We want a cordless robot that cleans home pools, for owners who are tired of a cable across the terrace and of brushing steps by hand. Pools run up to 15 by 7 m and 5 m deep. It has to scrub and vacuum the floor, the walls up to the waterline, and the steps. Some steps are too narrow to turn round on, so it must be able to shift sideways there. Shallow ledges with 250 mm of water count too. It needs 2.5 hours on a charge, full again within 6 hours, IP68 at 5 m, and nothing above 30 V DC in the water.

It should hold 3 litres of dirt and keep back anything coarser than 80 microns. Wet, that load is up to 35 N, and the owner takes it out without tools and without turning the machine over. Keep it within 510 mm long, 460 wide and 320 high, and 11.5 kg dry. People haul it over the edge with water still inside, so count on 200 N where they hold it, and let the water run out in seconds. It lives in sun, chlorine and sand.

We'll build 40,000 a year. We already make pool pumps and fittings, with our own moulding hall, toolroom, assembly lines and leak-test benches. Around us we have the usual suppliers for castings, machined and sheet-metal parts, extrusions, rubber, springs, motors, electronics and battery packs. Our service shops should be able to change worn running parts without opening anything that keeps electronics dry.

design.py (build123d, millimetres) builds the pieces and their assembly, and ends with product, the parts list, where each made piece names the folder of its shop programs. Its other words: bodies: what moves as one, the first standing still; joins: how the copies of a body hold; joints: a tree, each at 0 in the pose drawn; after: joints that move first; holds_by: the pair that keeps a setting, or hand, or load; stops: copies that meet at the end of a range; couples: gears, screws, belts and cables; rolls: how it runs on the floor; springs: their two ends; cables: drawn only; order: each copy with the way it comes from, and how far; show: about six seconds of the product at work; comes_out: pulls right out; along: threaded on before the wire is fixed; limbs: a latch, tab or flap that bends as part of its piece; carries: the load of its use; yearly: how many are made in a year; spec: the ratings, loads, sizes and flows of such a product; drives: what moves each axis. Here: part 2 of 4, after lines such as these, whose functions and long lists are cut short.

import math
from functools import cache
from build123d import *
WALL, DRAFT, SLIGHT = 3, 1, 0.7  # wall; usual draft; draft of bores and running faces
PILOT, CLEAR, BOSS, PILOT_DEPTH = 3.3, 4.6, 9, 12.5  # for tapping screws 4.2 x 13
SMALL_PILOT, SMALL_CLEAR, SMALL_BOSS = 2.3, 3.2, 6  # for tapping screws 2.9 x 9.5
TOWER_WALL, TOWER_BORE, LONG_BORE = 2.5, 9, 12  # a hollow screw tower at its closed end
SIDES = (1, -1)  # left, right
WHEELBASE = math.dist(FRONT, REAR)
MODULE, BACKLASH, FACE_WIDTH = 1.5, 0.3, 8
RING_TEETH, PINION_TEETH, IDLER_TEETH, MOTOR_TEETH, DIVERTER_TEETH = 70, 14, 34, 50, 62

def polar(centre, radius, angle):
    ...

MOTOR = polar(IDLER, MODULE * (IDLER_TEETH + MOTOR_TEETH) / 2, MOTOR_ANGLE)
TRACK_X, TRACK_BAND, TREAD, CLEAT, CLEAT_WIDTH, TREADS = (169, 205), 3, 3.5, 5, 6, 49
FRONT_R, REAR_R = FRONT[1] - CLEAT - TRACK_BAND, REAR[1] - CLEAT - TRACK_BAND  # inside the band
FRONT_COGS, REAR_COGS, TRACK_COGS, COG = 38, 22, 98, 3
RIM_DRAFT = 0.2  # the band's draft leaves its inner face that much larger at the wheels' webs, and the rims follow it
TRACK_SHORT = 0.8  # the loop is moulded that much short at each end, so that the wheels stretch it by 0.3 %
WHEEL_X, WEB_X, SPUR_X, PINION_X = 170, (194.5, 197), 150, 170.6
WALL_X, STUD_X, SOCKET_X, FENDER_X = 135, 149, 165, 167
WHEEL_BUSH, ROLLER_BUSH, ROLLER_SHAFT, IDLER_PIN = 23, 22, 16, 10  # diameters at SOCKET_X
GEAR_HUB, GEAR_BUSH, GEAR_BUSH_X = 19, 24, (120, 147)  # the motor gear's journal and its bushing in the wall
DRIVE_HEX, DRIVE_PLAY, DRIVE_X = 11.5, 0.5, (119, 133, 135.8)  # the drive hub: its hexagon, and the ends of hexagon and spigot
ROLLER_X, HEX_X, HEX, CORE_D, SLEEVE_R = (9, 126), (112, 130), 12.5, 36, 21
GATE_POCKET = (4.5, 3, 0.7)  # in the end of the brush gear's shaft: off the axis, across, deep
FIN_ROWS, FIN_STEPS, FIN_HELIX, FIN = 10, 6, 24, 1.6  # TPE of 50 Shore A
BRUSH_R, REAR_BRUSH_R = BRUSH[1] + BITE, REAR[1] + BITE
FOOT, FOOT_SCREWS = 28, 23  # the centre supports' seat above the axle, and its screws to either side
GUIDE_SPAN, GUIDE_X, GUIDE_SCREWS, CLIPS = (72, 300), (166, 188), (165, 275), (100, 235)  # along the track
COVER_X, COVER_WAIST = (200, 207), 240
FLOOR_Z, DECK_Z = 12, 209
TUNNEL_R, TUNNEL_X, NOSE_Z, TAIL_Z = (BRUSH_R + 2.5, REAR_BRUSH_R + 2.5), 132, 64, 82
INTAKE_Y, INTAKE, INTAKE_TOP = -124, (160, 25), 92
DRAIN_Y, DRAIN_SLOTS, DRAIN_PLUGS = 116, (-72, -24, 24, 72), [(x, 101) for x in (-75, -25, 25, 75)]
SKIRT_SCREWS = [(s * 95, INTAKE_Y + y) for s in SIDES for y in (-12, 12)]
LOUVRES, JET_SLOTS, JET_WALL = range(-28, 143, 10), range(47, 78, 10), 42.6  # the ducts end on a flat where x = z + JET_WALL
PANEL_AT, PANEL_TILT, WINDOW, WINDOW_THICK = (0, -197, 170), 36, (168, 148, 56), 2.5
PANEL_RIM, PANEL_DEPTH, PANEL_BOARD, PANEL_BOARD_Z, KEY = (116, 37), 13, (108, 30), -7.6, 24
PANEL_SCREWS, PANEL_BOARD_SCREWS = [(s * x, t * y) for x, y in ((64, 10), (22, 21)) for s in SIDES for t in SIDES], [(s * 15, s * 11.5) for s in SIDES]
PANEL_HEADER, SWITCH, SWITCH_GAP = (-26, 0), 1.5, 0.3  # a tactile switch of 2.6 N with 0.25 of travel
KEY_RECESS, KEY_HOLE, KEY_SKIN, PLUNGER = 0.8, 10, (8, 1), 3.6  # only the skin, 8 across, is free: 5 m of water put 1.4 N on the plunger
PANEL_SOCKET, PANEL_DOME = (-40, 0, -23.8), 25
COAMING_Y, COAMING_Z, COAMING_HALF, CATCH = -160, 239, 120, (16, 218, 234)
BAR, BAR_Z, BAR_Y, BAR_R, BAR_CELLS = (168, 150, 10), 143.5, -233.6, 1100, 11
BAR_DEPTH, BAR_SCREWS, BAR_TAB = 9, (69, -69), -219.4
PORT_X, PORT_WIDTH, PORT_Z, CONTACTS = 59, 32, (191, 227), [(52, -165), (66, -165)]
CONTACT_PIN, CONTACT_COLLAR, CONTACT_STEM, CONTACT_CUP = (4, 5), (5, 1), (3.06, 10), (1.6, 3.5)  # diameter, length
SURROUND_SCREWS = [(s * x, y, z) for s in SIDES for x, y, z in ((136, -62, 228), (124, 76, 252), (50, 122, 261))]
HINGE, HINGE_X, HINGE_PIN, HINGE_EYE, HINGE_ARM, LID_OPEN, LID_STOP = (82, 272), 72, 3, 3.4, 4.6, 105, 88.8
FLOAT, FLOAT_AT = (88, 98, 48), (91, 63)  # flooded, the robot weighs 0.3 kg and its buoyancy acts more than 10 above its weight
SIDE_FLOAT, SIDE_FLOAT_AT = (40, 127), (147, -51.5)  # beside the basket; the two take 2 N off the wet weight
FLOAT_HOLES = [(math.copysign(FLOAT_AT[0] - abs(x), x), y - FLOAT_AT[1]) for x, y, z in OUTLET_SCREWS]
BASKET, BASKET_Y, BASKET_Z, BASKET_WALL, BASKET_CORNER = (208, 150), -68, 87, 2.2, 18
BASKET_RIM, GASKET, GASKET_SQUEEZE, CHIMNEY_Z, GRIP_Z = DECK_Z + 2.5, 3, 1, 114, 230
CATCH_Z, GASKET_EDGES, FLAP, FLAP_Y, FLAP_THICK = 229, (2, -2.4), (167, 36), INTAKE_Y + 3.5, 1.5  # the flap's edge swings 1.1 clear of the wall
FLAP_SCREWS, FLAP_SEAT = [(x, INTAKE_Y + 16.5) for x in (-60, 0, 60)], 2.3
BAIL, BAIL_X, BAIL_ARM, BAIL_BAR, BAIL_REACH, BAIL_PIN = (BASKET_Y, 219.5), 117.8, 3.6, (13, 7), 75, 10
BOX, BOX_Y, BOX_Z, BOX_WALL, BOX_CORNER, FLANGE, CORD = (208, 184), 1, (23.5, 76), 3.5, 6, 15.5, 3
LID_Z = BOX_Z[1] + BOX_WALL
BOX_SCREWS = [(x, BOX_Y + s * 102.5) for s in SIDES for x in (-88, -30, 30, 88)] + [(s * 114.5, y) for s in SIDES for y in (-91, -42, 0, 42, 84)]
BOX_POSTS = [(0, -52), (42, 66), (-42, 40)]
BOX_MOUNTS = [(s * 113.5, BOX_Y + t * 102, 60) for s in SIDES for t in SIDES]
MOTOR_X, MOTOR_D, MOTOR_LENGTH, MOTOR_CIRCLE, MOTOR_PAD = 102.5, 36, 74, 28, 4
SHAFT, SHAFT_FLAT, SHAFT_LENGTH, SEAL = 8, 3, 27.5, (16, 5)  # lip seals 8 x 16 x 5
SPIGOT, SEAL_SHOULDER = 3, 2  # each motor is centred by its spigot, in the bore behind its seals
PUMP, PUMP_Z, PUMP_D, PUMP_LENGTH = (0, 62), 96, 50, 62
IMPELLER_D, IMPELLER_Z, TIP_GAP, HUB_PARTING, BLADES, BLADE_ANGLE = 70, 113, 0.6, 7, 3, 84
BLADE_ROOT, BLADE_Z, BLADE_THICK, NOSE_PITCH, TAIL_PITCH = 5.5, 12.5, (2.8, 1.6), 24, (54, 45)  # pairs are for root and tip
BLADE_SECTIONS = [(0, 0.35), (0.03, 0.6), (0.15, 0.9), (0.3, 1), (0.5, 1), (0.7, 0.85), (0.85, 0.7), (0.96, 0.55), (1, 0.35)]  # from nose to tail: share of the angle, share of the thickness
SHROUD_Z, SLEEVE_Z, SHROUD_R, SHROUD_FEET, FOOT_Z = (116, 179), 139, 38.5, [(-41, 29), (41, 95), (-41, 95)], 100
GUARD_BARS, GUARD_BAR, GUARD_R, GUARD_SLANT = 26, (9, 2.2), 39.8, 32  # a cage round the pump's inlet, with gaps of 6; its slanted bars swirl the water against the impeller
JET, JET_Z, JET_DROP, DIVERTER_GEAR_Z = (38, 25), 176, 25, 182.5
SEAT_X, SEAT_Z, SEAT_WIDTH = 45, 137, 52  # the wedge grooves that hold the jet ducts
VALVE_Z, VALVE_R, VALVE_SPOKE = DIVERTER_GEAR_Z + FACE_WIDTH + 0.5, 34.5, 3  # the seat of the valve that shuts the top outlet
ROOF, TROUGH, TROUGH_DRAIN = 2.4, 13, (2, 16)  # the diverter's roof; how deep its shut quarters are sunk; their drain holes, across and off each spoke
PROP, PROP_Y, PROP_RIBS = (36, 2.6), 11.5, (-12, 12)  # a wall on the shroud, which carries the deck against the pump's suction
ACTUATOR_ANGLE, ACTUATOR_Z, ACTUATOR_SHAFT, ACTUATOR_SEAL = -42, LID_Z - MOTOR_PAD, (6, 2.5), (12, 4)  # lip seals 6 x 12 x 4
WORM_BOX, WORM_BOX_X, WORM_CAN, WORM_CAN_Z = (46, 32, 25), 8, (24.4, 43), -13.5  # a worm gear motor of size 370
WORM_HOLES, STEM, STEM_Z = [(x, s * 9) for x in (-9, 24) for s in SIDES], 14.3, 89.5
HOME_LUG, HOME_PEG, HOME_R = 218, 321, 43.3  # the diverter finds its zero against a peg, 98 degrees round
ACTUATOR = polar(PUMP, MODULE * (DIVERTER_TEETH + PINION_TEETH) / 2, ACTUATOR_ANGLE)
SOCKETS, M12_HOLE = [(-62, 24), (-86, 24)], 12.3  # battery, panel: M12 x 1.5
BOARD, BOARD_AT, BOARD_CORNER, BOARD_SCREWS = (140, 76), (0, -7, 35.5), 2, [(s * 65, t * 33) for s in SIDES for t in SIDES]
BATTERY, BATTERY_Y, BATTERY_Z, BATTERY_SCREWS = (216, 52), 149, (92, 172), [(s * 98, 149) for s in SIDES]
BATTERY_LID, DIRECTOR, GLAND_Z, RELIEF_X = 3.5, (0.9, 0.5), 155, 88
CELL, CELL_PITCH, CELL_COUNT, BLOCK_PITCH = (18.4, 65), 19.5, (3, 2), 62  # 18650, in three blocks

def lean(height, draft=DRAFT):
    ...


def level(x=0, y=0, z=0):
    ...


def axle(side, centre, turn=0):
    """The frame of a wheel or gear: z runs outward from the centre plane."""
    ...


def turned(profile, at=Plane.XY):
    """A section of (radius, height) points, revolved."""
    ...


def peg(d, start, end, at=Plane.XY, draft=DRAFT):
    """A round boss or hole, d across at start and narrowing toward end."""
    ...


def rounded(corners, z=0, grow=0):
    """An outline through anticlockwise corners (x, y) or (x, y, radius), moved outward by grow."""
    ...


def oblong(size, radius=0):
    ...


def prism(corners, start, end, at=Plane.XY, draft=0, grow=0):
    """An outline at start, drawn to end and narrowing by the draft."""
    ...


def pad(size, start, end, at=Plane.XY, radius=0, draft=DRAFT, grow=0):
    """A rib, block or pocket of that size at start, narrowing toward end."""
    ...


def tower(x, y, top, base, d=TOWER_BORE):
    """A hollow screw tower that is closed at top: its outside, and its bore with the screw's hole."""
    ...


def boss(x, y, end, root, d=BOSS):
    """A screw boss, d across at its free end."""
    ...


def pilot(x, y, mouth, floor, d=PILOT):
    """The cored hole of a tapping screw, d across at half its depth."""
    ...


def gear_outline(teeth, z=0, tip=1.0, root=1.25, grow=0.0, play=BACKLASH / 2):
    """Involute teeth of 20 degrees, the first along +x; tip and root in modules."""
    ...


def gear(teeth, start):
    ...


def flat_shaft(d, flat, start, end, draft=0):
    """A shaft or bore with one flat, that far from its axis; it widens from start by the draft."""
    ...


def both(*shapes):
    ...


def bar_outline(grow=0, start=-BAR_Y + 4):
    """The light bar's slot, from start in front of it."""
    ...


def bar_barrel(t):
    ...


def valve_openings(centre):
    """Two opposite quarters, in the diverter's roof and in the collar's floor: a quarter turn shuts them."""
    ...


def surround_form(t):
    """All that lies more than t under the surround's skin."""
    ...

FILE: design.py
def make_light_bar():
    pitch = (BAR[1] - 4) / BAR_CELLS
    with BuildPart() as lens:
        add(bar_outline(-0.15) & bar_barrel(0))
        add([bar_barrel(BAR_DEPTH), prism(oblong((2 * BAR_SCREWS[0] - 8, BAR[2] - 3.9)), -BAR_Y + 4, -BAR_Y - 22, Plane.XZ * Pos(0, BAR_Z), -SLIGHT) & bar_barrel(2.4)], mode=Mode.SUBTRACT)
        add([pad((1.6, 30), 120, 150, level(x, BAR_Y), draft=0) - bar_barrel(0.8) for x in (pitch * (k - BAR_CELLS / 2) for k in range(1, BAR_CELLS))], mode=Mode.SUBTRACT)
        add([Plane.XZ * pilot(x, BAR_Z, -BAR_TAB + 2.6, -BAR_TAB + 10.1, SMALL_PILOT) for x in BAR_SCREWS], mode=Mode.SUBTRACT)
        add([pad((3.4, 3.3), -BAR_Y + 4, -BAR_Y - 22, Plane.XZ * Pos(s * (BAR[1] / 2 + 0.2), BAR_Z + 1.6), 0, -SLIGHT) & bar_barrel(2.4) for s in SIDES], mode=Mode.SUBTRACT)
    return lens.part


def make_led_strip():
    with BuildPart() as strip:
        add(pad((2 * BAR_SCREWS[0] - 10, 30), BAR_Z - 2.9, BAR_Z + 2.9, level(0, BAR_Y + 5), draft=0) & bar_barrel(2.4))
        add(bar_barrel(6), mode=Mode.SUBTRACT)
    return strip.part


def make_port_cover():
    low, high = PORT_Z
    with BuildPart() as cover:
        add(prism([(COAMING_Y - 10.6, low), (COAMING_Y - 0.8, low), (COAMING_Y - 0.3, DECK_Z + 4), (COAMING_Y, high + 1), (COAMING_Y - 2, high + 1), (COAMING_Y - 2.6, DECK_Z)], 30, 90, Plane.YZ))
        add(prism([(PORT_X - 15.6, low - 1), (PORT_X + 15.6, low - 1), (PORT_X + 14, high, 7), (PORT_X - 14, high, 7)], 150, 180, Plane.XZ), mode=Mode.INTERSECT)
        add([turned([(0, low - 1), (2.7, low - 1), (2.7, low + 1.2), (1.8, low + 1.2), (1.8, low + 6.2), (0, low + 6.2)], level(*p)) for p in CONTACTS], mode=Mode.SUBTRACT)
    return cover.part


def make_contact():
    (pin, high), (collar, thick), (stem, deep), (cup, cup_depth) = CONTACT_PIN, CONTACT_COLLAR, CONTACT_STEM, CONTACT_CUP
    with BuildPart() as contact:
        add([peg(pin, thick, thick + high, draft=0), peg(collar, 0, thick, draft=0), peg(stem, 0, -deep, draft=0)])  # the stem is knurled
        ends = contact.edges().filter_by(GeomType.CIRCLE).sort_by(Axis.Z)
        chamfer([ends[0], ends[-1]], 0.4)
        add(turned([(0, -deep), (cup / 2, -deep), (cup / 2, cup_depth - deep - 0.3 * cup), (0, cup_depth - deep)]), mode=Mode.SUBTRACT)  # the lead is crimped in it, under a glued sleeve
    return contact.part


def make_window():
    low, high, deep = WINDOW[0] / 2, WINDOW[1] / 2, WINDOW[2] / 2
    with BuildPart() as window:
        add(prism([(-low, -deep, 3), (low, -deep, 3), (high, deep, 3), (-high, deep, 3)], 0, WINDOW_THICK, draft=DRAFT))
        chamfer(window.edges().group_by(Axis.Z)[-1], 1)
        add([pad(PANEL_RIM, 0, -PANEL_DEPTH, radius=4, draft=SLIGHT), *(peg(SMALL_BOSS, 0, -PANEL_DEPTH, level(*p), SLIGHT) for p in PANEL_SCREWS)])
        add(pad(PANEL_RIM, 0, -PANEL_DEPTH - 1, radius=4, draft=-SLIGHT, grow=-2.8), mode=Mode.SUBTRACT)
        add([peg(SMALL_BOSS, 0, PANEL_BOARD_Z + 1.6, level(*p), SLIGHT) for p in PANEL_BOARD_SCREWS])
        add([pilot(x, y, -PANEL_DEPTH, -2, SMALL_PILOT) for x, y in PANEL_SCREWS] + [pilot(x, y, PANEL_BOARD_Z + 1.6, 0.8, 1.75) for x, y in PANEL_BOARD_SCREWS], mode=Mode.SUBTRACT)
        add([pad((KEY, KEY), WINDOW_THICK - KEY_RECESS, WINDOW_THICK + 1, radius=8, draft=0), peg(KEY_HOLE, -1, WINDOW_THICK, draft=0)], mode=Mode.SUBTRACT)
    return window.part


def make_key():
    """Moulded onto the window, which backs all of it but the skin round the plunger."""
    top = WINDOW_THICK + KEY_SKIN[1]
    with BuildPart() as key:
        add([peg(KEY_HOLE + 4, 0, -1.5), peg(KEY_HOLE, 0, WINDOW_THICK, draft=0), pad((KEY, KEY), WINDOW_THICK - KEY_RECESS, top, radius=8, draft=0)])
        chamfer(key.edges().group_by(Axis.Z)[-1], 0.4)
        add([peg(KEY_SKIN[0], -2, WINDOW_THICK), turned([(5.6, top), (6, top - 0.4), (6.4, top)])], mode=Mode.SUBTRACT)
        add([peg(PLUNGER, WINDOW_THICK, PANEL_BOARD_Z + 1.6 + SWITCH + SWITCH_GAP), peg(PLUNGER + 0.4, top, top + 0.5, draft=30)])
    return key.part


def make_panel_case():
    with BuildPart() as case:
        with BuildSketch(Plane.XY.offset(-PANEL_DEPTH)):
            RectangleRounded(150, PANEL_RIM[1] + 12, 5)
            with Locations(*PANEL_SCREWS):
                Circle(SMALL_CLEAR / 2, mode=Mode.SUBTRACT)
        extrude(amount=-2.8)
        add(peg(PANEL_DOME + 5.4, -PANEL_DEPTH - 2.8, PANEL_SOCKET[2], level(*PANEL_SOCKET[:2])))  # room for the socket's nut
        add([peg(PANEL_DOME, -PANEL_DEPTH + 1, PANEL_SOCKET[2] + 2.8, level(*PANEL_SOCKET[:2])), peg(M12_HOLE, -1, 4, level(*PANEL_SOCKET), 0)], mode=Mode.SUBTRACT)
        add([pad((2.6, 28), -PANEL_DEPTH, -WALL, level(s * 73, 0)) for s in SIDES])  # feet behind the fascia
        add([pad((PANEL_RIM[0] - 4, 2), -PANEL_DEPTH - 2.8, -PANEL_DEPTH - 6.8, level(0, s * 15), draft=2) for s in SIDES])  # ribs behind the seal
        add(pad(PANEL_RIM, -PANEL_DEPTH + 1, -PANEL_DEPTH - 1.15, radius=4, draft=0, grow=-0.4) - pad(PANEL_RIM, 0, -20, radius=4, draft=0, grow=-2.5), mode=Mode.SUBTRACT)
    return case.part


def make_float():
    with BuildPart() as block:
        add(pad(FLOAT[:2], 0, FLOAT[2], radius=17, draft=1.5))
        fillet(block.edges().group_by(Axis.Z)[-1], 2.5)
        add([peg(TOWER_BORE + 2 * TOWER_WALL + 0.4, -1, FLOAT[2] + 1, level(*p), SLIGHT) for p in FLOAT_HOLES], mode=Mode.SUBTRACT)
    return block.part


def side_float(side):
    """It fills the room between basket and surround, and is pressed over a screw tower."""
    (x, y), (tower_x, tower_y, _) = SIDE_FLOAT_AT, SURROUND_SCREWS[0]
    with BuildPart() as strip:
        add(pad(SIDE_FLOAT, DECK_Z, 270, level(side * x, y), draft=1.5) & surround_form(WALL + 0.5))
        add(peg(TOWER_BORE + 2 * TOWER_WALL, DECK_Z - 1, 270, level(side * tower_x, tower_y), SLIGHT), mode=Mode.SUBTRACT)
    return strip.part


def make_left_side_float():
    return side_float(1)


def make_right_side_float():
    return side_float(-1)


# ---------------------------------------------------------------- basket
def basket_form(t=0, top=BASKET_RIM, bottom=BASKET_Z):
    return pad(BASKET, top, bottom, level(0, BASKET_Y), BASKET_CORNER, SLIGHT, math.copysign(lean(top - BASKET_RIM, SLIGHT), top - BASKET_RIM) - t)


def basket_windows():
    """Openings for the mesh, for each wall as seen from outside."""
    def wall(way, places, rows):
        at = Plane((0, BASKET_Y, 0), x_dir=(-way[1], way[0], 0), z_dir=(*way, 0))
        half = BASKET[way[0] == 0] / 2
        return [pad((w, b - a), half + 2, half - 6, at * Pos(u, (a + b) / 2), 1.5) for u, w in places for a, b in rows]
    rows, wide, narrow = [(96, 141), (145, 190)], [(u, 38) for u in (-63, -21, 21, 63)], [(u, 34) for u in (-38, 0, 38)]
    return {(0, -1): wall((0, -1), wide, [(122, 154), (158, 190)]), (0, 1): wall((0, 1), wide, rows),
            (1, 0): wall((1, 0), narrow, rows), (-1, 0): wall((-1, 0), narrow, rows)}


def ear_window(reach=10):
    return pad((12, 5.4), BASKET[0] / 2 + 3.5, BASKET[0] / 2 + reach, Plane.YZ * Pos(BASKET_Y, CATCH_Z - 2.6), draft=0)


def chimney(grow, top=CHIMNEY_Z, bottom=BASKET_Z - 1):
    return pad(INTAKE, bottom, top, level(0, INTAKE_Y), 4, SLIGHT, grow + lean(BASKET_Z - bottom, SLIGHT))


def bail_hole(end=BAIL_X + BAIL_PIN):
    return peg(HINGE_PIN - 0.05, BAIL_X - BAIL_PIN / 2 - 0.5, end, axle(1, BAIL), 0)


def make_basket():
    cheek = (BAIL_PIN - BAIL_ARM) / 2 - 0.3
    fork = [pad((cheek, 16), BASKET_RIM, BAIL[1] + 3.9, level(BAIL_X + s * (BAIL_PIN - cheek) / 2, BASKET_Y), draft=0.55) for s in SIDES]
    with BuildPart() as room:
        add(basket_form(BASKET_WALL, BASKET_RIM + 1, BASKET_Z + BASKET_WALL))
        add([chimney(4.2), *(boss(x, y, CHIMNEY_Z, BASKET_Z, SMALL_BOSS - 0.4) for x, y in FLAP_SCREWS)], mode=Mode.SUBTRACT)
        add(pad((INTAKE[0] + 8, 4), BASKET_Z, CHIMNEY_Z, level(0, INTAKE_Y - INTAKE[1] / 2 - 5.4), draft=0.6) - chimney(3), mode=Mode.SUBTRACT)
    with BuildPart() as basket:
        add([basket_form(), pad(BASKET, BASKET_RIM, DECK_Z, level(0, BASKET_Y), BASKET_CORNER, 0, 4)])
        add(both(prism([(BASKET[0] / 2, -20), (BAIL_X + BAIL_PIN / 2, -9, 1), (BAIL_X + BAIL_PIN / 2, 9, 1), (BASKET[0] / 2, 20)], DECK_Z, BASKET_RIM, level(0, BASKET_Y)), *fork))
        add(both(pad((2.2, 20), BASKET_RIM, CATCH_Z + 7, level(BASKET[0] / 2 + 5.6, BASKET_Y), draft=0.55)))  # ears, outside the seal
        add([room.part, *both(ear_window(), bail_hole())], mode=Mode.SUBTRACT)
        ledge = pad((200, 6), CHIMNEY_Z - BASKET_WALL, CHIMNEY_Z + 2, level(0, FLAP_Y - FLAP[1] / 2 + FLAP_SEAT - 3), draft=0)  # under the flap's free edge
        add([chimney(2, INTAKE_TOP + 1), (chimney(1.6, CHIMNEY_Z + 1) & pad((200, INTAKE[1] + 3), 80, 130, level(0, INTAKE_Y - 1.6), draft=SLIGHT)) - ledge], mode=Mode.SUBTRACT)
        add([w for wall in basket_windows().values() for w in wall] + [pilot(x, y, CHIMNEY_Z, BASKET_Z + 6, SMALL_PILOT) for x, y in FLAP_SCREWS], mode=Mode.SUBTRACT)
    return basket.part


def make_basket_handle():
    """A bail, which lies on the cover and swings up over the basket's middle."""
    (wide, thick), (outer, inner), at = BAIL_BAR, (BAIL_X + s * BAIL_ARM / 2 for s in SIDES), level(0, *BAIL)
    half = [(inner, BAIL_REACH - wide, 2), (inner, 0), (outer, 0), (outer, BAIL_REACH, 8)]
    with BuildPart() as bail:
        add([prism(half + [(-x, *rest) for x, *rest in half[::-1]], 0, s * thick / 2, at, DRAFT) for s in SIDES])
        add(both(peg(thick + 1.4, inner, outer, axle(1, BAIL), 0)))
        add([pad((2 * outer - 4.6, wide - 4.4), -thick / 2, thick / 2 - 2.2, at * Pos(0, BAIL_REACH - wide / 2), 4), *both(peg(HINGE_EYE, inner - 1, outer + 1, axle(1, BAIL), 0))], mode=Mode.SUBTRACT)
    return bail.part


def make_mesh():
    with BuildPart() as mesh:
        add(basket_form(BASKET_WALL, 193, 92))
        add([basket_form(BASKET_WALL + 0.4, 194, 91), pad((INTAKE[0] + 14, 30), 85, CHIMNEY_Z + 5, level(0, INTAKE_Y - 12), draft=0)], mode=Mode.SUBTRACT)
    return mesh.part


def make_inlet_flap():
    with BuildPart() as flap:
        with BuildSketch():
            with Locations((0, FLAP_Y)):
                RectangleRounded(*FLAP, 5)
            with Locations(*FLAP_SCREWS):
                Circle(SMALL_CLEAR / 2, mode=Mode.SUBTRACT)
        extrude(amount=FLAP_THICK)
    return flap.part


def make_basket_seal():
    with BuildPart() as seal:
        with BuildSketch():
            for grow, mode in zip(GASKET_EDGES, (Mode.ADD, Mode.SUBTRACT)):
                RectangleRounded(BASKET[0] + 2 * grow, BASKET[1] + 2 * grow, BASKET_CORNER + grow, mode=mode)
        extrude(amount=GASKET)
    return seal.part


def make_basket_cover():
    seat, edge, at = BASKET_RIM + GASKET - GASKET_SQUEEZE, BASKET[0] / 2 + 4, level(0, BASKET_Y)
    catch = [(edge - 2.6, seat + 1), (edge - 0.1, seat + 1), (edge - 0.1, CATCH_Z - 4.6), (edge + 2.1, CATCH_Z - 0.9), (edge + 2.1, CATCH_Z), (edge - 2.3, CATCH_Z)]
    gusset = [(edge - 11, seat + 1), (edge - 2, seat + 1), (edge - 2, CATCH_Z - 2)]
    with BuildPart() as cover:
        add([pad(BASKET, seat, seat + 2.4, at, BASKET_CORNER, 0, 4), pad((120, 16), seat + 1, GRIP_Z, at, 6, 2)])
        add([pad((120, 16), seat - 1, GRIP_Z - 2.2, at, 6, 2, -2.1), peg(2, GRIP_Z + 1, GRIP_Z - 3, level(45, BASKET_Y), 0)], mode=Mode.SUBTRACT)  # with a vent for the air
        add(pad(BASKET, seat, seat - 4, at, BASKET_CORNER, grow=-2.5) - pad(BASKET, seat + 1, seat - 5, at, BASKET_CORNER, -DRAFT, -4.3))  # lip inside the seal
        add(both(*(prism(side, -7, 7, Plane.XZ.offset(-BASKET_Y)) & pad((30, wide), seat, CATCH_Z + 1, level(edge, BASKET_Y), draft=0.6) for side, wide in ((catch, 11), (gusset, 1.8)))))
    return cover.part


def make_drain_flap():
    with BuildPart() as flap:
        with BuildSketch(Plane.XY.offset(FLOOR_Z)):
            with Locations((0, DRAIN_Y - 6)):
                RectangleRounded(196, 30, 4)
        extrude(amount=-1.6)
        add([turned([(0, FLOOR_Z), (1.95, FLOOR_Z), (1.95, FLOOR_Z + WALL), (2.7, FLOOR_Z + WALL), (1.2, FLOOR_Z + 8), (0, FLOOR_Z + 8)], level(*p)) for p in DRAIN_PLUGS])
    return flap.part


def make_intake_skirt():
    at, size = level(0, INTAKE_Y), (INTAKE[0] + 50, INTAKE[1] + 18)
    with BuildPart() as skirt:
        add(pad(size, FLOOR_Z, 3, at, 4))
        add([pad(size, FLOOR_Z - 2.5, 2, at, 4, -DRAFT, -2), pad(INTAKE, FLOOR_Z + 1, 8, at, 4, 0, 0.5), *(peg(CLEAR, FLOOR_Z + 1, 8, level(*p), 0) for p in SKIRT_SCREWS)], mode=Mode.SUBTRACT)
        add([pad((2, 60), FLOOR_Z - 3, 2, level(x, INTAKE_Y), draft=-DRAFT) for x in range(-75, 76, 25)], mode=Mode.SUBTRACT)  # slits that let the lips give
        add(pad((150, 10), FLOOR_Z - 2.8, 2, level(0, INTAKE_Y - size[1] / 2), draft=-DRAFT), mode=Mode.SUBTRACT)  # leaves come in at the front
    return skirt.part


# ---------------------------------------------------------------- running gear; z is the distance from the centre plane
def loop(grow, z=0, short=0):
    """The line that runs round both wheels, grow outside the band's inner face; x runs from the front axle to the rear."""
    turn = math.degrees(math.acos((FRONT_R - REAR_R) / (WHEELBASE - 2 * short)))
    front, rear = ([(*polar(c, r + grow, a), z) for a in angles] for c, r, angles in (((short, 0), FRONT_R, (turn, 180, -turn)), ((WHEELBASE - short, 0), REAR_R, (-turn, 0, turn))))
    return Wire([Edge.make_three_point_arc(*front), Edge.make_line(front[2], rear[0]), Edge.make_three_point_arc(*rear), Edge.make_line(rear[2], front[0])])


def loop_slab(grow, start, end, draft=0, short=0):
    return Solid.make_loft([loop(grow, start, short), loop(grow - lean(end - start, draft), end, short)], ruled=True)


def round_track(count):
    """Frames at even steps round the middle of the band, the first at the nose; y points outward."""
    span = WHEELBASE - 2 * TRACK_SHORT
    turn = math.acos((FRONT_R - REAR_R) / span)
    big, small = FRONT_R + TRACK_BAND / 2, REAR_R + TRACK_BAND / 2
    nose, run = big * (math.pi - turn), span * math.sin(turn)
    half, frames = nose + run + small * turn, []
    for s in (2 * half * k / count for k in range(count)):
        way, s = (1, s) if s <= half else (-1, 2 * half - s)
        angle = math.degrees(math.pi - s / big if s < nose else turn - max(s - nose - run, 0) / small)
        share = min(max((s - nose) / run, 0), 1)
        x, y = polar((TRACK_SHORT + share * span, 0), big + share * (small - big), angle)
        frames.append(Location((x, way * y, 0), (0, 0, way * angle - 90)))
    return frames


def make_track():
    inner, outer = TRACK_X
    band = TRACK_BAND / 2
    rib = prism([(-2.8, 0), (2.8, 0), (1.1, band + TREAD), (-1.1, band + TREAD)], outer, inner, draft=0.55)
    cleat = prism([(-1.5, band + 1), (1.5, band + 1), (0.6, band + CLEAT), (-0.6, band + CLEAT)], outer, outer - CLEAT_WIDTH, draft=DRAFT)
    cog = prism([(-3, 0), (-1.7, -band - COG), (1.7, -band - COG), (3, 0)], inner, WEB_X[0] - 0.7, draft=0.55)
    tread = rib + cleat
    with BuildPart() as track:
        add(loop_slab(TRACK_BAND, outer, inner, 0.55, TRACK_SHORT))
        add(loop_slab(0.3, outer + 1, inner - 1, 0.55, TRACK_SHORT), mode=Mode.SUBTRACT)
        add([frame * tread for frame in round_track(TREADS)] + [frame * cog for frame in round_track(TRACK_COGS)])
    return track.part


def cogged_rim(radius, cogs):
    """A wheel's rim, with a gap for the track's cog along +x, and its flange."""
    root, tip = radius - COG - 0.4, radius + RIM_DRAFT
    tooth = prism([(root - 0.6, -1.9), (tip, -1), (tip, 1), (root - 0.6, 1.9)], WEB_X[0], WHEEL_X, draft=0.55)
    return [peg(2 * root, WEB_X[0], WHEEL_X, draft=0.55), peg(2 * tip + 0.1, *WEB_X, draft=0), *(Rot(0, 0, 360 * (k + 0.5) / cogs) * tooth for k in range(cogs))]


def make_front_wheel():
    bore = WHEEL_BUSH + 0.35 + 2 * lean(WEB_X[1] + 1 - SOCKET_X, SLIGHT)
    ring = Solid.make_loft([gear_outline(RING_TEETH, z, 1.25, 0.7, -lean(z - PINION_X - FACE_WIDTH, 0.55) * math.copysign(1, z - PINION_X - FACE_WIDTH), -BACKLASH / 2) for z in (WHEEL_X - 1, WEB_X[0])], ruled=True)
    with BuildPart() as wheel:
        add(cogged_rim(FRONT_R, FRONT_COGS))
        add(ring, mode=Mode.SUBTRACT)
        add([peg(bore + 5.4, WEB_X[0], FENDER_X + 0.5, draft=SLIGHT), *(Rot(0, 0, 45 + 90 * k) * pad((34, 2), WEB_X[0], WEB_X[0] - 5, level(30, 0)) for k in range(4))])
        add(peg(bore, WEB_X[1] + 1, FENDER_X, draft=SLIGHT), mode=Mode.SUBTRACT)
        add([Rot(0, 0, 90 * k) * prism([(15, 0, 10), (45, -20, 3), (49, 0, 40), (45, 20, 3)], WEB_X[0] - 1, WEB_X[1] + 1) for k in range(4)], mode=Mode.SUBTRACT)
    return wheel.part


def make_wheel_bush():
    radius = lambda x: WHEEL_BUSH / 2 + lean(x - STUD_X, SLIGHT) - lean(SOCKET_X - STUD_X, SLIGHT)
    collar = WEB_X[1] + 0.5
    with BuildPart() as bush:
        with BuildSketch(Plane.XZ):
            Polygon((CLEAR / 2, STUD_X), (radius(STUD_X) - 0.8, STUD_X), (radius(STUD_X + 0.8), STUD_X + 0.8), (radius(collar), collar), (18, collar), (18, collar + 2.5),
                    (radius(collar) - 3, collar + 2.5), (radius(STUD_X) - 3, STUD_X + WALL), (CLEAR / 2, STUD_X + WALL), align=None)
        revolve(axis=Axis.Z)
        add(pad((6, 3.1), STUD_X - 1, STUD_X + 2.4, level(1.2 - WHEEL_BUSH / 2, 0), draft=0), mode=Mode.SUBTRACT)  # keyway
    return bush.part


def flanged_bush(d, shaft, inner, seat):
    """A keyed bushing, d across under its flange; it narrows inward with the wall's hole and the shaft."""
    radius = lambda size, x: size / 2 + lean(x - inner, SLIGHT) - lean(seat - inner, SLIGHT)
    outside, bore, outer = d + 0.06, shaft + 0.35, seat + 2.5
    with BuildPart() as bush:
        with BuildSketch(Plane.XZ):
            Polygon((radius(bore, inner), inner), (radius(outside, inner) - 0.5, inner), (radius(outside, inner + 1), inner + 1), (outside / 2, seat), (d / 2 + 2.5, seat), (d / 2 + 2.5, outer),
                    (radius(bore, outer) + 0.6, outer), (radius(bore, outer - 0.6), outer - 0.6), align=None)
        revolve(axis=Axis.Z)
        add(pad((2.8, 2.9), seat, seat - 2.7, level(d / 2 + 0.8, 0), draft=SLIGHT))  # key
    return bush.part


def make_roller_bush():
    return flanged_bush(ROLLER_BUSH, ROLLER_SHAFT, TUNNEL_X - 1, SOCKET_X)


def make_gear_bush():
    return flanged_bush(GEAR_BUSH, GEAR_HUB - 2 * lean(SPUR_X - GEAR_BUSH_X[1], SLIGHT), *GEAR_BUSH_X)


def hexagon(across):
    return [polar((0, 0), across / math.sqrt(3), 60 * k) for k in range(6)]


def roller_shaft(end):
    """The hollow shaft with a hexagon that turns a roller: its parts, and its bore."""
    shoulder = SOCKET_X + 3
    parts = [peg(ROLLER_SHAFT + 2 * lean(shoulder - SOCKET_X, SLIGHT), shoulder, HEX_X[1] + 0.5, draft=SLIGHT), prism(hexagon(HEX), HEX_X[1] + 0.5, HEX_X[0], draft=SLIGHT)]
    return parts, turned([(0, end + 1), (4.4 + lean(end - HEX_X[0], SLIGHT), end + 1), (4.4, HEX_X[0] + WALL), (CLEAR / 2, HEX_X[0] + WALL), (CLEAR / 2, HEX_X[0] - 1), (0, HEX_X[0] - 1)])


def make_brush_gear():
    parts, bore = roller_shaft(PINION_X + FACE_WIDTH)
    with BuildPart() as pinion:
        add([*parts, peg(17.2, PINION_X, SOCKET_X + 3, draft=0), gear(PINION_TEETH, PINION_X)])
        add([bore, peg(GATE_POCKET[1], HEX_X[0], HEX_X[0] + GATE_POCKET[2], level(GATE_POCKET[0]), 10)], mode=Mode.SUBTRACT)
    return pinion.part


def make_rear_wheel():
    parts, bore = roller_shaft(WEB_X[1])
    with BuildPart() as wheel:
        add(cogged_rim(REAR_R, REAR_COGS))
        add(peg(2 * (REAR_R - COG - 2.6), WEB_X[0], WHEEL_X - 1, draft=-0.55), mode=Mode.SUBTRACT)
        add([*parts, peg(17.9, WEB_X[0], SOCKET_X + 3, draft=SLIGHT), *(Rot(0, 0, 30 + 60 * k) * pad((21.5, 1.8), WEB_X[0], WEB_X[0] - 12, level(18.5, 0)) for k in range(6))])
        add(bore, mode=Mode.SUBTRACT)
    return wheel.part


def spur(teeth, start, hub):
    """A spur gear with a rim, and its web on the inner side."""
    return gear(teeth, start) - turned([(hub / 2 + 0.1, start + 2.6), (r := MODULE * (teeth / 2 - 1.25) - 2.2, start + 2.6), (r + 0.1, start + FACE_WIDTH + 1), (hub / 2, start + FACE_WIDTH + 1)])


def make_idler():
    with BuildPart() as idler:
        add([spur(IDLER_TEETH, SPUR_X, 15), peg(15, SPUR_X, STUD_X + 0.3, draft=0)])
        add(Solid.make_loft([gear_outline(PINION_TEETH, SPUR_X + 2.6, grow=lean(22, 0.55)), gear_outline(PINION_TEETH, PINION_X + FACE_WIDTH, grow=-lean(4, 0.55))], ruled=True))
        add(turned([(0, STUD_X), (IDLER_PIN / 2 + 0.26, STUD_X), (IDLER_PIN / 2 + 0.1, (STUD_X + PINION_X + FACE_WIDTH) / 2), (IDLER_PIN / 2 + 0.26, PINION_X + FACE_WIDTH + 1), (0, PINION_X + FACE_WIDTH + 1)]), mode=Mode.SUBTRACT)
    return idler.part


def make_motor_gear():
    """It runs in the chassis's bushing, which takes the teeth's force, and floats on the drive hub, which gives it only torque."""
    start, shoulder, end = DRIVE_X
    with BuildPart() as wheel:
        add([spur(MOTOR_TEETH, SPUR_X, GEAR_HUB), peg(GEAR_HUB, SPUR_X, start + 0.5, draft=SLIGHT), *(Rot(0, 0, 60 * k) * pad((25, 1.8), SPUR_X + 2, SPUR_X + FACE_WIDTH - 1, level(21.5, 0)) for k in range(6))])
        add([prism(hexagon(DRIVE_HEX + DRIVE_PLAY), start, shoulder + 0.2, draft=0.55), peg(8.2, shoulder, end, draft=0), peg(GEAR_HUB - 5.6, end - 0.2, SPUR_X + 9, draft=-SLIGHT)], mode=Mode.SUBTRACT)
    return wheel.part


def make_drive_hub():
    """Screwed to the end of the gearmotor's shaft; the screw's head keeps the gear on its spigot."""
    (start, shoulder, end), tip = DRIVE_X, MOTOR_X + SHAFT_LENGTH
    with BuildPart() as hub:
        add([prism(hexagon(DRIVE_HEX), start, shoulder, draft=0.55), peg(7.4, shoulder, end)])
        add([flat_shaft(SHAFT + 0.04, SHAFT_FLAT + 0.02, tip, start - 1, 0.25), peg(SHAFT + 1, start, start + 0.5, draft=45), peg(4.4, tip - 1, end + 1, draft=0)], mode=Mode.SUBTRACT)
    return hub.part


def core_form(grow=0, start=ROLLER_X[0], end=ROLLER_X[1]):
    """The outside of a roller's core, with its four keys."""
    wide = 2 * (grow + lean(ROLLER_X[0] - start, 0.55))
    return [peg(CORE_D + wide, start, end, draft=0.55), *(pad((CORE_D + 2.6 + wide, 3.6 + wide), start, end, Plane.XY.rotated((0, 0, a)), draft=0.55) for a in (0, 90))]


def make_roller_core():
    with BuildPart() as room:
        add(peg(CORE_D - 4.6, ROLLER_X[0] - 1, ROLLER_X[1] - 2.5, draft=0.55))
        add([peg(HEX + 6.4, ROLLER_X[1], HEX_X[0] - 2.5), boss(0, 0, HEX_X[0] - 13, HEX_X[0], BOSS - 0.6)], mode=Mode.SUBTRACT)
    with BuildPart() as core:
        add([*core_form(), peg(20.6, ROLLER_X[1], HEX_X[1] + 0.5)])
        add([room.part, prism(hexagon(HEX + 0.2), HEX_X[1] + 1, HEX_X[0], draft=SLIGHT), pilot(0, 0, HEX_X[0], HEX_X[0] - 11.4)], mode=Mode.SUBTRACT)
        add([peg(3.4, ROLLER_X[1] + 1, ROLLER_X[1] - 2.6, level(s * 12.4, 0), 0) for s in SIDES], mode=Mode.SUBTRACT)  # it floods and drains through them
        add(Rot(0, 0, 45) * pad((6, 4.3), ROLLER_X[0] - 1, ROLLER_X[0] + 3, level(CORE_D / 2 - 1, 0)), mode=Mode.SUBTRACT)  # keyway of the plug
    return core.part


def make_roller_plug():
    face, seat, spigot = ROLLER_X[0] - 2.5, ROLLER_X[0] + 2.5, CORE_D / 2 - 2.3 - lean(1, 0.55) + 0.04  # seat of a 688 bearing
    with BuildPart() as plug:
        with BuildSketch(Plane.XZ):
            Polygon((8.4, face), (SLEEVE_R, face), (SLEEVE_R, ROLLER_X[0]), (spigot, ROLLER_X[0]), (spigot - lean(8, 0.55), ROLLER_X[0] + 8), (spigot - 0.6, ROLLER_X[0] + 9), (13.7, ROLLER_X[0] + 9),
                    (13.5, ROLLER_X[0]), (10.3, ROLLER_X[0]), (10.2, seat + 2), (6.6, seat + 2), (6.6, seat), (7.96, seat), (7.96, face + 0.4), align=None)
        revolve(axis=Axis.Z)
        add(Rot(0, 0, 45) * pad((2.4, 3.9), ROLLER_X[0], ROLLER_X[0] + 2.7, level(CORE_D / 2 - 1.8, 0)))  # key
    return plug.part


def sleeve(radius, steps, helix):
    """A soft sleeve with rows of blades, which climb by the helix angle; straight blades are staggered."""
    first, last = ROLLER_X[0] + 1, ROLLER_X[1] - 4
    step = (last - first) / steps
    climb, half = math.degrees(step * math.tan(math.radians(helix)) / (0.8 * radius)) or 360 / FIN_ROWS / steps, (step - 1.6) / 2 / math.cos(math.radians(helix))
    tip = math.sqrt(radius ** 2 - ((half - 2) * math.sin(math.radians(helix)) + 0.7) ** 2)
    sections = [(2 * half, FIN + 0.5, SLEEVE_R - 1.2), (2 * half - 0.8, FIN, tip - 2), (2 * half - 4, FIN - 0.5, tip)]
    blade = Rot(0, 90, 0) * Rot(0, 0, -helix) * Solid.make_loft([rounded(oblong((long, thick)), r) for long, thick, r in sections], ruled=True)
    with BuildPart() as tube:
        add([peg(2 * SLEEVE_R, *ROLLER_X, draft=0), peg(2 * SLEEVE_R + 7, ROLLER_X[1] - 2.8, ROLLER_X[1], draft=0)])
        add([Pos(0, 0, first + (k + 0.5) * step) * Rot(0, 0, k * climb + 360 * row / FIN_ROWS) * blade for k in range(steps) for row in range(FIN_ROWS)])
        add(core_form(-0.4, ROLLER_X[0] - 1, ROLLER_X[1] + 1), mode=Mode.SUBTRACT)
    return tube.part


def make_left_brush():
    return sleeve(BRUSH_R, FIN_STEPS, FIN_HELIX)


def make_right_brush():
    return sleeve(BRUSH_R, FIN_STEPS, -FIN_HELIX)


def make_rear_brush():
    return sleeve(REAR_BRUSH_R, 4, 0)


def support(nose):
    """A roller's centre support about its axle; z runs along the axle and y up. The front one carries the nose plate."""
    twin = lambda corners, half: [prism(corners, 0, s * half, draft=DRAFT) for s in SIDES]
    reach, face = FOOT_SCREWS + 5.2, lambda out, y: (-28.2 - out - 0.2 * (y - FOOT), y)
    outline = [(-17, FOOT - 1), (-6, 18, 3), (-18.5, 12, 11), (-18.5, -18.5, 18), (18.5, -18.5, 18), (18.5, 12, 11), (6, 18, 3), (17, FOOT - 1)]
    with BuildPart() as part:
        add(twin(outline, 4))
        add([Solid.make_loft([rounded([(-reach + d, FOOT - WALL + d), (reach - d, FOOT - WALL + d), (reach - d - 2, FOOT), (-reach + d, FOOT)], z) for d, z in ((0, 0), (lean(6), s * 6))], ruled=True) for s in SIDES])
        if nose:
            plate = Compound(twin([face(0, FOOT + 1), face(2.5, FOOT + 1), face(2.5, FOOT + 28), face(0, FOOT + 28)], 30))
            add(plate & prism([(FOOT, -28), (FOOT + 6, -28), (FOOT + 26, -17), (FOOT + 26.3, 0), (FOOT + 26, 17), (FOOT + 6, 28), (FOOT, 28)], -60, 0, Plane.YZ))
            add(twin([(-reach + 1, FOOT - WALL), (-reach + 1, FOOT - 0.2), face(0.6, FOOT - 0.2), face(0.6, FOOT + 10), face(4.2, FOOT + 10), (*face(4.2, FOOT - WALL), 2)], ROLLER_X[0] - 0.5))
        add([prism(outline, s * 1.4, s * 5, draft=-DRAFT, grow=-2.3) - peg(14, s, s * 6) for s in SIDES], mode=Mode.SUBTRACT)
        add([peg(11, 0, s * (ROLLER_X[0] - 2.5)) for s in SIDES])
        add([peg(SHAFT - 0.08, -10, 10, draft=0), *support_holes()], mode=Mode.SUBTRACT)
    return part.part


def support_holes():
    return [peg(CLEAR, -FOOT - 1, -FOOT + 4, Plane.XZ * Pos(s * FOOT_SCREWS, 0), 0) for s in SIDES]


def make_front_support():
    return support(nose=True)


def make_rear_support():
    return support(nose=False)


def guide_half(u):
    return FRONT_R - COG - 1 - u * (FRONT_R - REAR_R) / WHEELBASE


def guide_outline():
    return [(u, s * guide_half(u), 12) for u, s in ((GUIDE_SPAN[0], -1), (GUIDE_SPAN[1], -1), (GUIDE_SPAN[1], 1), (GUIDE_SPAN[0], 1))]


def make_track_guide():
    corners = guide_outline()
    towers, floor = [tower(u, 0, STUD_X, GUIDE_X[1]) for u in GUIDE_SCREWS], GUIDE_X[1] - 2.5
    with BuildPart() as guide:
        add([prism(corners, *GUIDE_X, draft=DRAFT), prism(corners, GUIDE_X[0], TRACK_X[0] - 0.8, grow=COG + 0.2)])  # its lip keeps the track from wandering inward
        add(prism(corners, GUIDE_X[0] - 1, floor, draft=DRAFT, grow=-2.4), mode=Mode.SUBTRACT)
        add([pad((1.8, 2 * guide_half(u) - 3), floor, floor - 10, level(u, 0)) for u in (132, 200)] + [outside for outside, bore in towers])
        add([bore for outside, bore in towers] + [pad((14.2, 5), floor - 1, floor + 4, level(u, s * 15.1), draft=0) - pad((6, 2.4), floor - 2, floor + 5, level(u, s * 17.8), draft=0) for u in CLIPS for s in SIDES], mode=Mode.SUBTRACT)
    return guide.part


def clip_eye(u, side, reach=22):
    """The eye of a clip; its sill slopes at 45 degrees, so that a pull of 16 N lets it go."""
    sill, top = GUIDE_X[1] - 2.6, GUIDE_X[1] + 1.4
    return prism([(side * v, z) for v, z in ((13, sill), (16.6, sill), (18, sill - 1.4), (reach, sill - 1.4), (reach, top), (13, top))], u - 3.5, u + 3.5, Plane.YZ)

def pry_notches():
    """In the cover's rim beside each clip, under the track's edge."""
    return [pad((12, 14), COVER_X[0] - 1, COVER_X[1] - WALL - 0.2, level(u, s * (guide_half(u) + 2)), draft=5) for u in CLIPS for s in SIDES]


def make_side_cover():
    inner, outer = COVER_X
    with BuildPart() as cover:
        add(Solid.make_loft([loop(-0.8, inner), loop(-0.95, outer - 1.5), loop(-2.6, outer)], ruled=True))
        add(loop_slab(-3.2, inner - 1, outer - WALL, 2), mode=Mode.SUBTRACT)
        for s in SIDES:  # two sunk facets that meet at the waist
            facet = prism([(COVER_WAIST, s * 0.8), (WHEELBASE + 8, s * 31), (WHEELBASE, s * 70), (-34, s * 70), (-34, s * 55)], outer - 3, outer + 1) & loop_slab(-4.6, outer + 1, outer - 3, 20)
            add(split(facet, Plane((COVER_WAIST, 0, outer - 0.3), z_dir=(0, s * 0.03, 1)), mode=Mode.PRIVATE), mode=Mode.SUBTRACT)
        add([turned([(3.2, outer - WALL), (5, outer - WALL), (4.75, GUIDE_X[1]), (3.45, GUIDE_X[1])], level(u, s * v)) for u, v in ((90, 36), (286, 22)) for s in SIDES])
        add([pad((COVER_WAIST + 30, 1.8), outer - WALL, inner + 0.6, level(COVER_WAIST / 2 + 50, 0))])
        add([pad((14, 2.2), outer - WALL, GUIDE_X[1] - 9, level(u, s * 16.5), draft=0.6) for u in CLIPS for s in SIDES])
        add([prism([(s * 16.2, GUIDE_X[1] - 9.1), (s * 18, GUIDE_X[1] - 9.1), (s * 18, GUIDE_X[1] - 3)], u - 8, u + 8, Plane.YZ) for u in CLIPS for s in SIDES], mode=Mode.SUBTRACT)  # lead-in
        add([clip_eye(u, s) for u in CLIPS for s in SIDES] + pry_notches(), mode=Mode.SUBTRACT)
    return cover.part


# ---------------------------------------------------------------- motor unit, pump, battery
def box_form(grow, start, end, draft=0):
    return pad(BOX, start, end, level(0, BOX_Y), BOX_CORNER, draft, grow)


def motor_holes():
    return [polar((0, 0), MOTOR_CIRCLE / 2, 45 + 90 * k) for k in range(4)]


def shaft_gland(at, face, seal, places):
    """The seat of two lip seals outside a motor's face: its boss, and the holes of spigot, seals and screws."""
    out, radius = face + MOTOR_PAD, seal[0] / 2
    mouth = out + 2 * seal[1] + 0.6
    bore = turned([(0, face - 1), (radius - SEAL_SHOULDER, face - 1), (radius - SEAL_SHOULDER, out), (radius - 0.1, out), (radius - 0.1, mouth - 0.6), (radius + 0.5, mouth), (0, mouth)], at)
    screws = [turned([(0, face - 1), (1.6, face - 1), (1.6, out - 0.8), (2.65, out - 0.8), (2.65, out + 0.5), (0, out + 0.5)], at * Pos(*p)) for p in places]
    return peg(seal[0] + 4.6, out, mouth, at), [bore, *screws]


def drive_gland():
    return shaft_gland(axle(1, MOTOR), MOTOR_X, SEAL, motor_holes())


def actuator_frame():
    """On the diverter motor's shaft; its can lies along x."""
    return level(*ACTUATOR).rotated((0, 0, ACTUATOR_ANGLE + 90))


def make_motor_box():
    bottom, top = BOX_Z
    gland, holes = drive_gland()
    floor = bottom + BOX_WALL
    with BuildPart() as room:
        add(box_form(lean(1), top + 1, floor, DRAFT))
        add([pad((2.4, BOX[1]), floor, floor + 6, level(x, BOX_Y)) for x in (-52, -17, 17, 52)] + [pad((BOX[0], 2.4), floor, floor + 6, level(0, y)) for y in (-60, -20, 12, 56)], mode=Mode.SUBTRACT)
        add(both(*(pad((4, 5), floor, MOTOR[1] + 14, level(MOTOR_X + 2, MOTOR[0] + v), draft=0) for v in (-9.9, 9.9))), mode=Mode.SUBTRACT)  # seats of the motors
        add([boss(BOARD_AT[0] + x, BOARD_AT[1] + y, BOARD_AT[2], floor, SMALL_BOSS) for x, y in BOARD_SCREWS], mode=Mode.SUBTRACT)
    with BuildPart() as box:
        add([box_form(BOX_WALL, top, bottom, DRAFT), Solid.make_loft([Pos(0, BOX_Y) * rounded(oblong((BOX[0] + 2 * g, BOX[1] + 2 * g), 6), z) for g, z in ((FLANGE, top), (FLANGE, top - 3), (2, top - 4))], ruled=True)])
        add([boss(x, y, top - 13, top - 1, BOSS - 0.6) for x, y in BOX_SCREWS] + [boss(x, y, z, top - 1) for x, y, z in BOX_MOUNTS] + both(gland))
        add(both(*(peg(8, MOTOR_X + MOTOR_PAD - 2, MOTOR_X + MOTOR_PAD, axle(1, MOTOR) * Pos(*p)) for p in motor_holes())))
        add(both(*(peg(7.3, MOTOR_X + MOTOR_PAD, MOTOR_X + 8, axle(1, MOTOR) * Pos(*p), 0) - gland for p in motor_holes())), mode=Mode.SUBTRACT)
        add([room.part, box_form(5.8, top + 1, top - 2.3) - box_form(1.8, top + 2, top - 3)], mode=Mode.SUBTRACT)
        add(both(*holes) + [pilot(x, y, top, top - 11) for x, y in BOX_SCREWS] + [pilot(x, y, z, z + PILOT_DEPTH) for x, y, z in BOX_MOUNTS], mode=Mode.SUBTRACT)
        add([pilot(BOARD_AT[0] + x, BOARD_AT[1] + y, BOARD_AT[2], floor, SMALL_PILOT) for x, y in BOARD_SCREWS], mode=Mode.SUBTRACT)
    return box.part


def make_box_lid():
    seat, at, worm = BOX_Z[1], level(*PUMP), actuator_frame()
    glands = [shaft_gland(at, PUMP_Z, SEAL, motor_holes()), shaft_gland(worm, ACTUATOR_Z, ACTUATOR_SEAL, WORM_HOLES)]
    with BuildPart() as lid:
        add([pad((BOX[0] + 2 * FLANGE, BOX[1] + 2 * FLANGE), seat, LID_Z, level(0, BOX_Y), 6), box_form(-0.4, seat, seat - 4, DRAFT) - box_form(-2.6, seat + 1, seat - 5, -DRAFT)])
        add([pad((2.4, BOX[1] - 3), seat, seat - 5, level(x, BOX_Y)) for x in (-42, 0, 42)] + [pad((BOX[0] - 3, 2.4), seat, seat - 5, level(0, y)) for y in (-44, 0, 62)])
        add([pad(WORM_BOX[:2], seat - 6, seat, worm * Pos(WORM_BOX_X, 0), grow=1.5), pad((WORM_CAN[1], 20), seat - 6, seat, worm * Pos(WORM_BOX_X + (WORM_BOX[0] + WORM_CAN[1]) / 2, 0))], mode=Mode.SUBTRACT)
        add(pad(WORM_BOX[:2], seat, ACTUATOR_Z, worm * Pos(WORM_BOX_X, 0), 2))  # seat of the diverter's motor
        add([turned([(0, seat), (30, seat), (29.6, PUMP_Z + 1), (26, PUMP_Z + MOTOR_PAD), (0, PUMP_Z + MOTOR_PAD)], at), *(gland for gland, holes in glands), *(boss(x, y, FOOT_Z, seat) for x, y in SHROUD_FEET)])
        add([pad(GUARD_BAR, LID_Z, SHROUD_Z[0] - 0.5, at * Rot(0, 0, 360 * k / GUARD_BARS) * Pos(GUARD_R, 0) * Rot(0, 0, GUARD_SLANT), 0.9, 0.55) for k in range(GUARD_BARS)])
        foot = BOX_Z[0] + BOX_WALL + 0.2
        add([boss(x, y, foot, seat) for x, y in BOX_POSTS])  # the posts prop lid and floor against the water
        add([peg(5.8, foot - 1, seat, level(*p), 0.55) for p in BOX_POSTS], mode=Mode.SUBTRACT)
        add([peg(PUMP_D + 2.6, seat - 6, PUMP_Z, at), *(hole for gland, holes in glands for hole in holes), *(pilot(x, y, FOOT_Z, LID_Z + 1) for x, y in SHROUD_FEET)], mode=Mode.SUBTRACT)
        add([peg(CLEAR, LID_Z + 1, seat - 1, level(*p), 0) for p in BOX_SCREWS] + [peg(M12_HOLE, LID_Z + 1, seat - 1, level(*p), 0) for p in SOCKETS], mode=Mode.SUBTRACT)
    return lid.part


def blade_height(r, a):
    """A blade's middle surface, a degrees behind its nose. The pitch grows toward the tail, most at the root."""
    tail = TAIL_PITCH[0] + (TAIL_PITCH[1] - TAIL_PITCH[0]) * (r - BLADE_ROOT) / (IMPELLER_D / 2 - BLADE_ROOT)
    rise = lambda a: (NOSE_PITCH + (tail - NOSE_PITCH) * a / BLADE_ANGLE / 2) * a / 360
    return BLADE_Z + rise(a) - rise(BLADE_ANGLE / 2)


def blade(turn):
    """A left-handed blade, which lifts the water as it turns anticlockwise. It thins toward nose and tail."""
    (root, tip), sections = BLADE_THICK, []
    corners = [(BLADE_ROOT, -root / 2), (IMPELLER_D / 2, -tip / 2), (IMPELLER_D / 2, tip / 2), (BLADE_ROOT, root / 2)]
    for along, share in BLADE_SECTIONS:
        a = BLADE_ANGLE * along
        sections.append(Wire.make_polygon([(*polar((0, 0), r, turn - a), blade_height(r, a) + share * half) for r, half in corners]))
    return Solid.make_loft(sections)


def make_impeller():
    tip = PUMP_Z + SHAFT_LENGTH - IMPELLER_Z
    with BuildPart() as impeller:
        with BuildSketch(Plane.XZ):
            Polygon((0, 0), (6.9, 0), (7, HUB_PARTING), (6.9, 18), (6.2, 20), (0, 20), align=None)
        revolve(axis=Axis.Z)
        add([blade(360 * k / BLADES) for k in range(BLADES)])
        add([flat_shaft(SHAFT, SHAFT_FLAT, tip, -1, 0.55), peg(4.4, tip - 1, tip + 4, draft=0), peg(8.6, tip + WALL, 21, draft=-DRAFT)], mode=Mode.SUBTRACT)
    return impeller.part


def jet_frame():
    """On the left jet's axis, z outward and y up."""
    return Plane((0, PUMP[1], JET_Z), x_dir=(0, 1, 0), z_dir=(math.cos(math.radians(JET_DROP)), 0, -math.sin(math.radians(JET_DROP))))


def jet_groove(grow=0):
    return pad((3.8, SEAT_WIDTH), SHROUD_Z[1], SEAT_Z, level(SEAT_X, PUMP[1]), 0, 0.55, grow)


def jet_gap():
    """Where the duct passes between the groove's lips."""
    return pad((6, JET[0] + 6.4), SHROUD_Z[1], SEAT_Z - 4, level(SEAT_X + 3.7, PUMP[1]), 0, 0.55)


def jet_window(start=SEAT_X):
    return pad((JET[0], 33), start, 26, Plane.YZ * Pos(PUMP[1], SHROUD_Z[1] - 19.5), 3, 0.55, lean(start - SEAT_X, 0.55))


def jet_tube(grow, short=0):
    """The left duct in its own frame, between its flange and the louvres."""
    limits = [Plane((SEAT_X - 20 * bool(short) - 0.8, 0, 0), z_dir=(1, 0, 0)), Plane((JET_WALL, 0, 0), z_dir=(-1, 0, 1)).offset(0.2 + short)]
    tube = jet_frame() * pad(JET, 35, 190, radius=3, draft=0.55, grow=grow)
    for limit in limits:
        tube = tube.split(limit)
    return jet_frame().to_local_coords(tube)


def make_jet_duct():
    with BuildPart() as duct:
        add(jet_frame().to_local_coords(jet_groove(0.03)) & pad((SEAT_WIDTH + 1, 36.6), 20, 80, level(0, 2.6), draft=0))  # flange, which wedges on all four sides
        add(jet_tube(2.5))
        add(pad(JET, 35, 190, radius=3, draft=0.55), mode=Mode.SUBTRACT)
    return duct.part


def deck_prop():
    """It stands ahead of the diverter's teeth, on a shelf with two ribs, and the deck rests on it."""
    top, front, back = SHROUD_Z[1], PROP_Y - PROP[1] / 2, PUMP[1] - SHROUD_R + 8
    with BuildPart() as prop:
        add(pad(PROP, top, DECK_Z - WALL, level(0, PROP_Y), draft=0.55))
        add(pad((PROP[0], back - front), top, top - WALL, level(0, (front + back) / 2)))
        for x in PROP_RIBS:
            add(pad((2.4, back - front), top, SLEEVE_Z, level(x, (front + back) / 2), draft=0.55) & prism([(front, top), (front, top - WALL), (back - 6, SLEEVE_Z), (back, SLEEVE_Z), (back, top)], x - 2, x + 2, Plane.YZ))
    return prop.part


def make_shroud():
    bottom, top = SHROUD_Z
    at, throat = level(*PUMP), IMPELLER_D / 2 + TIP_GAP
    legs = [tower(x, y, FOOT_Z, top) for x, y in SHROUD_FEET]
    seat = [pad((9, SEAT_WIDTH + 4), top, SEAT_Z - 2.5, level(SEAT_X, PUMP[1]), draft=0.55), pad((20, JET[0] + 6), top, SEAT_Z + 3, level(SEAT_X - 12, PUMP[1]), draft=0.55)]
    with BuildPart() as shroud:
        add(turned([(0, bottom), (throat + 3.6, bottom), (SHROUD_R + 3, top), (0, top)], at))
        add([outside for outside, bore in legs] + both(*seat))
        add([prism([polar(p, r, a + d) for r, d in ((7, 90), (20, 162), (20, 198), (7, 270))], top, top - 2.8) for p in SHROUD_FEET for a in [math.degrees(math.atan2(p[1] - PUMP[1], p[0]))]])
        add(peg(4, top - 1, DIVERTER_GEAR_Z - 0.5, level(*polar(PUMP, HOME_R, HOME_PEG))))
        add([peg(STEM + 8, top, top - 3, level(*ACTUATOR), 0), pad((24, STEM + 7), top, top - 3, level(*polar(ACTUATOR, -12, ACTUATOR_ANGLE)).rotated((0, 0, ACTUATOR_ANGLE)), draft=0)])  # bearing of the pinion's stem
        add(deck_prop())
        with BuildSketch(Plane.XZ.offset(-PUMP[1])):
            with BuildLine():
                bell = Bezier((throat + 3, bottom), (throat + 0.3, bottom), (throat + 0.2, bottom + 5))
                Polyline(bell @ 1, (throat, SLEEVE_Z - 6), (SHROUD_R - 0.5, SLEEVE_Z - 1), (SHROUD_R, top + 1), (0, top + 1), (0, bottom), bell @ 0)
            make_face()
        revolve(axis=Axis(at.origin, at.z_dir), mode=Mode.SUBTRACT)  # bell mouth, throat and the diverter's seat
        add([*both(jet_window(), jet_groove(), jet_gap()), *(bore for outside, bore in legs), peg(STEM + 0.3, top + 1, top - 4, level(*ACTUATOR), 0)], mode=Mode.SUBTRACT)
    return shroud.part


def diverter_port():
    return pad((JET[0] + 2, 30), SLEEVE_Z - 1, JET_Z - 2, level(0, SHROUD_R))


def valve_troughs(inward=0):
    """The two shut quarters of the diverter's roof, sunk with round flanks that lead the water into the open ones."""
    roof, edge, reach = DIVERTER_GEAR_Z + FACE_WIDTH - ROOF, inward - VALVE_SPOKE / 2, SHROUD_R + 6
    top, floor = roof + 2 * inward, roof - TROUGH + inward
    flank = prism([(edge, top), (edge + lean(top - floor), floor, TROUGH - 1 - inward), (reach, floor), (reach, top)], -reach, reach, Plane.YZ)
    trough = flank & Rot(0, 0, 90) * flank & peg(2 * (SHROUD_R - 1 - inward), top, floor - 1, draft=0.55)
    return [trough, Rot(0, 0, 180) * trough]


def make_diverter():
    """At 0 its roof is open and its port shut. At 90 either way the roof shuts the top outlet, and all the water leaves by one side jet: about 3.5 N, against 3 N of wet weight."""
    top, rim = DIVERTER_GEAR_Z + FACE_WIDTH, MODULE * (DIVERTER_TEETH / 2 - 1.25) - 2.2
    with BuildPart() as valve:
        add([gear(DIVERTER_TEETH, DIVERTER_GEAR_Z), turned([(0, SLEEVE_Z), (SHROUD_R - 0.8, SLEEVE_Z), (SHROUD_R - 0.3, SHROUD_Z[1] + 0.2), (SHROUD_R + 2, SHROUD_Z[1] + 0.2), (SHROUD_R + 2.1, DIVERTER_GEAR_Z), (0, DIVERTER_GEAR_Z)])])
        add([peg(2 * SHROUD_R - 5.6, SLEEVE_Z - 1, top - ROOF, draft=0.55), turned([(SHROUD_R, DIVERTER_GEAR_Z + 1.6), (rim, DIVERTER_GEAR_Z + 1.6), (rim + 0.1, top + 1), (SHROUD_R - 0.1, top + 1)])], mode=Mode.SUBTRACT)
        add(valve_troughs())
        add([diverter_port(), *valve_openings((0, 0)), *valve_troughs(ROOF)], mode=Mode.SUBTRACT)
        add([peg(TROUGH_DRAIN[0], top - ROOF - TROUGH - 1, top, level(s * TROUGH_DRAIN[1], -s * TROUGH_DRAIN[1]), -DRAFT) for s in SIDES], mode=Mode.SUBTRACT)
        add(Rot(0, 0, HOME_LUG) * pad((5, 3), DIVERTER_GEAR_Z, SHROUD_Z[1] + 0.7, level(HOME_R - 1.3, 0)))
    return valve.part


def make_diverter_pinion():
    """Its hollow stem stands on the shaft that comes out of the dry box."""
    tip, (d, flat) = ACTUATOR_Z + SHAFT_LENGTH, ACTUATOR_SHAFT
    with BuildPart() as pinion:
        add([gear(PINION_TEETH, DIVERTER_GEAR_Z), peg(STEM, DIVERTER_GEAR_Z, STEM_Z, draft=0.55)])
        add([peg(STEM - 4.2, VALVE_Z, tip + 2.2, draft=0.55), peg(3, tip - 1, tip + 3, draft=0), flat_shaft(d - 0.08, flat - 0.04, tip, STEM_Z - 1, 0.55)], mode=Mode.SUBTRACT)
    return pinion.part


def battery_form(grow, start, end, draft=DRAFT):
    return pad(BATTERY, start, end, level(0, BATTERY_Y), 9, draft, grow)


def gland_hole(reach=BATTERY[0] / 2 + 1):
    return peg(M12_HOLE, BATTERY[0] / 2 - WALL - 2, reach, axle(-1, (BATTERY_Y, GLAND_Z)), 0)


def make_battery_case():
    bottom, top = BATTERY_Z
    with BuildPart() as room:
        add(battery_form(-WALL, top + 1, bottom + WALL))
        add([pad((6, 2), bottom, bottom + 14, level(x + math.copysign(6, x), y)) for x, y in BATTERY_SCREWS] + [boss(x, y, bottom + 14.5, bottom) for x, y in BATTERY_SCREWS], mode=Mode.SUBTRACT)
        add([pad((3, BATTERY[1] + 2), bottom, bottom + WALL + CELL[1], level(s * BLOCK_PITCH / 2, BATTERY_Y), draft=0.55) for s in SIDES], mode=Mode.SUBTRACT)  # they prop the long walls against the water
    with BuildPart() as case:
        add(battery_form(0, top, bottom))
        add([room.part, gland_hole(), *(pilot(x, y, bottom, bottom + PILOT_DEPTH) for x, y in BATTERY_SCREWS)], mode=Mode.SUBTRACT)
    return case.part
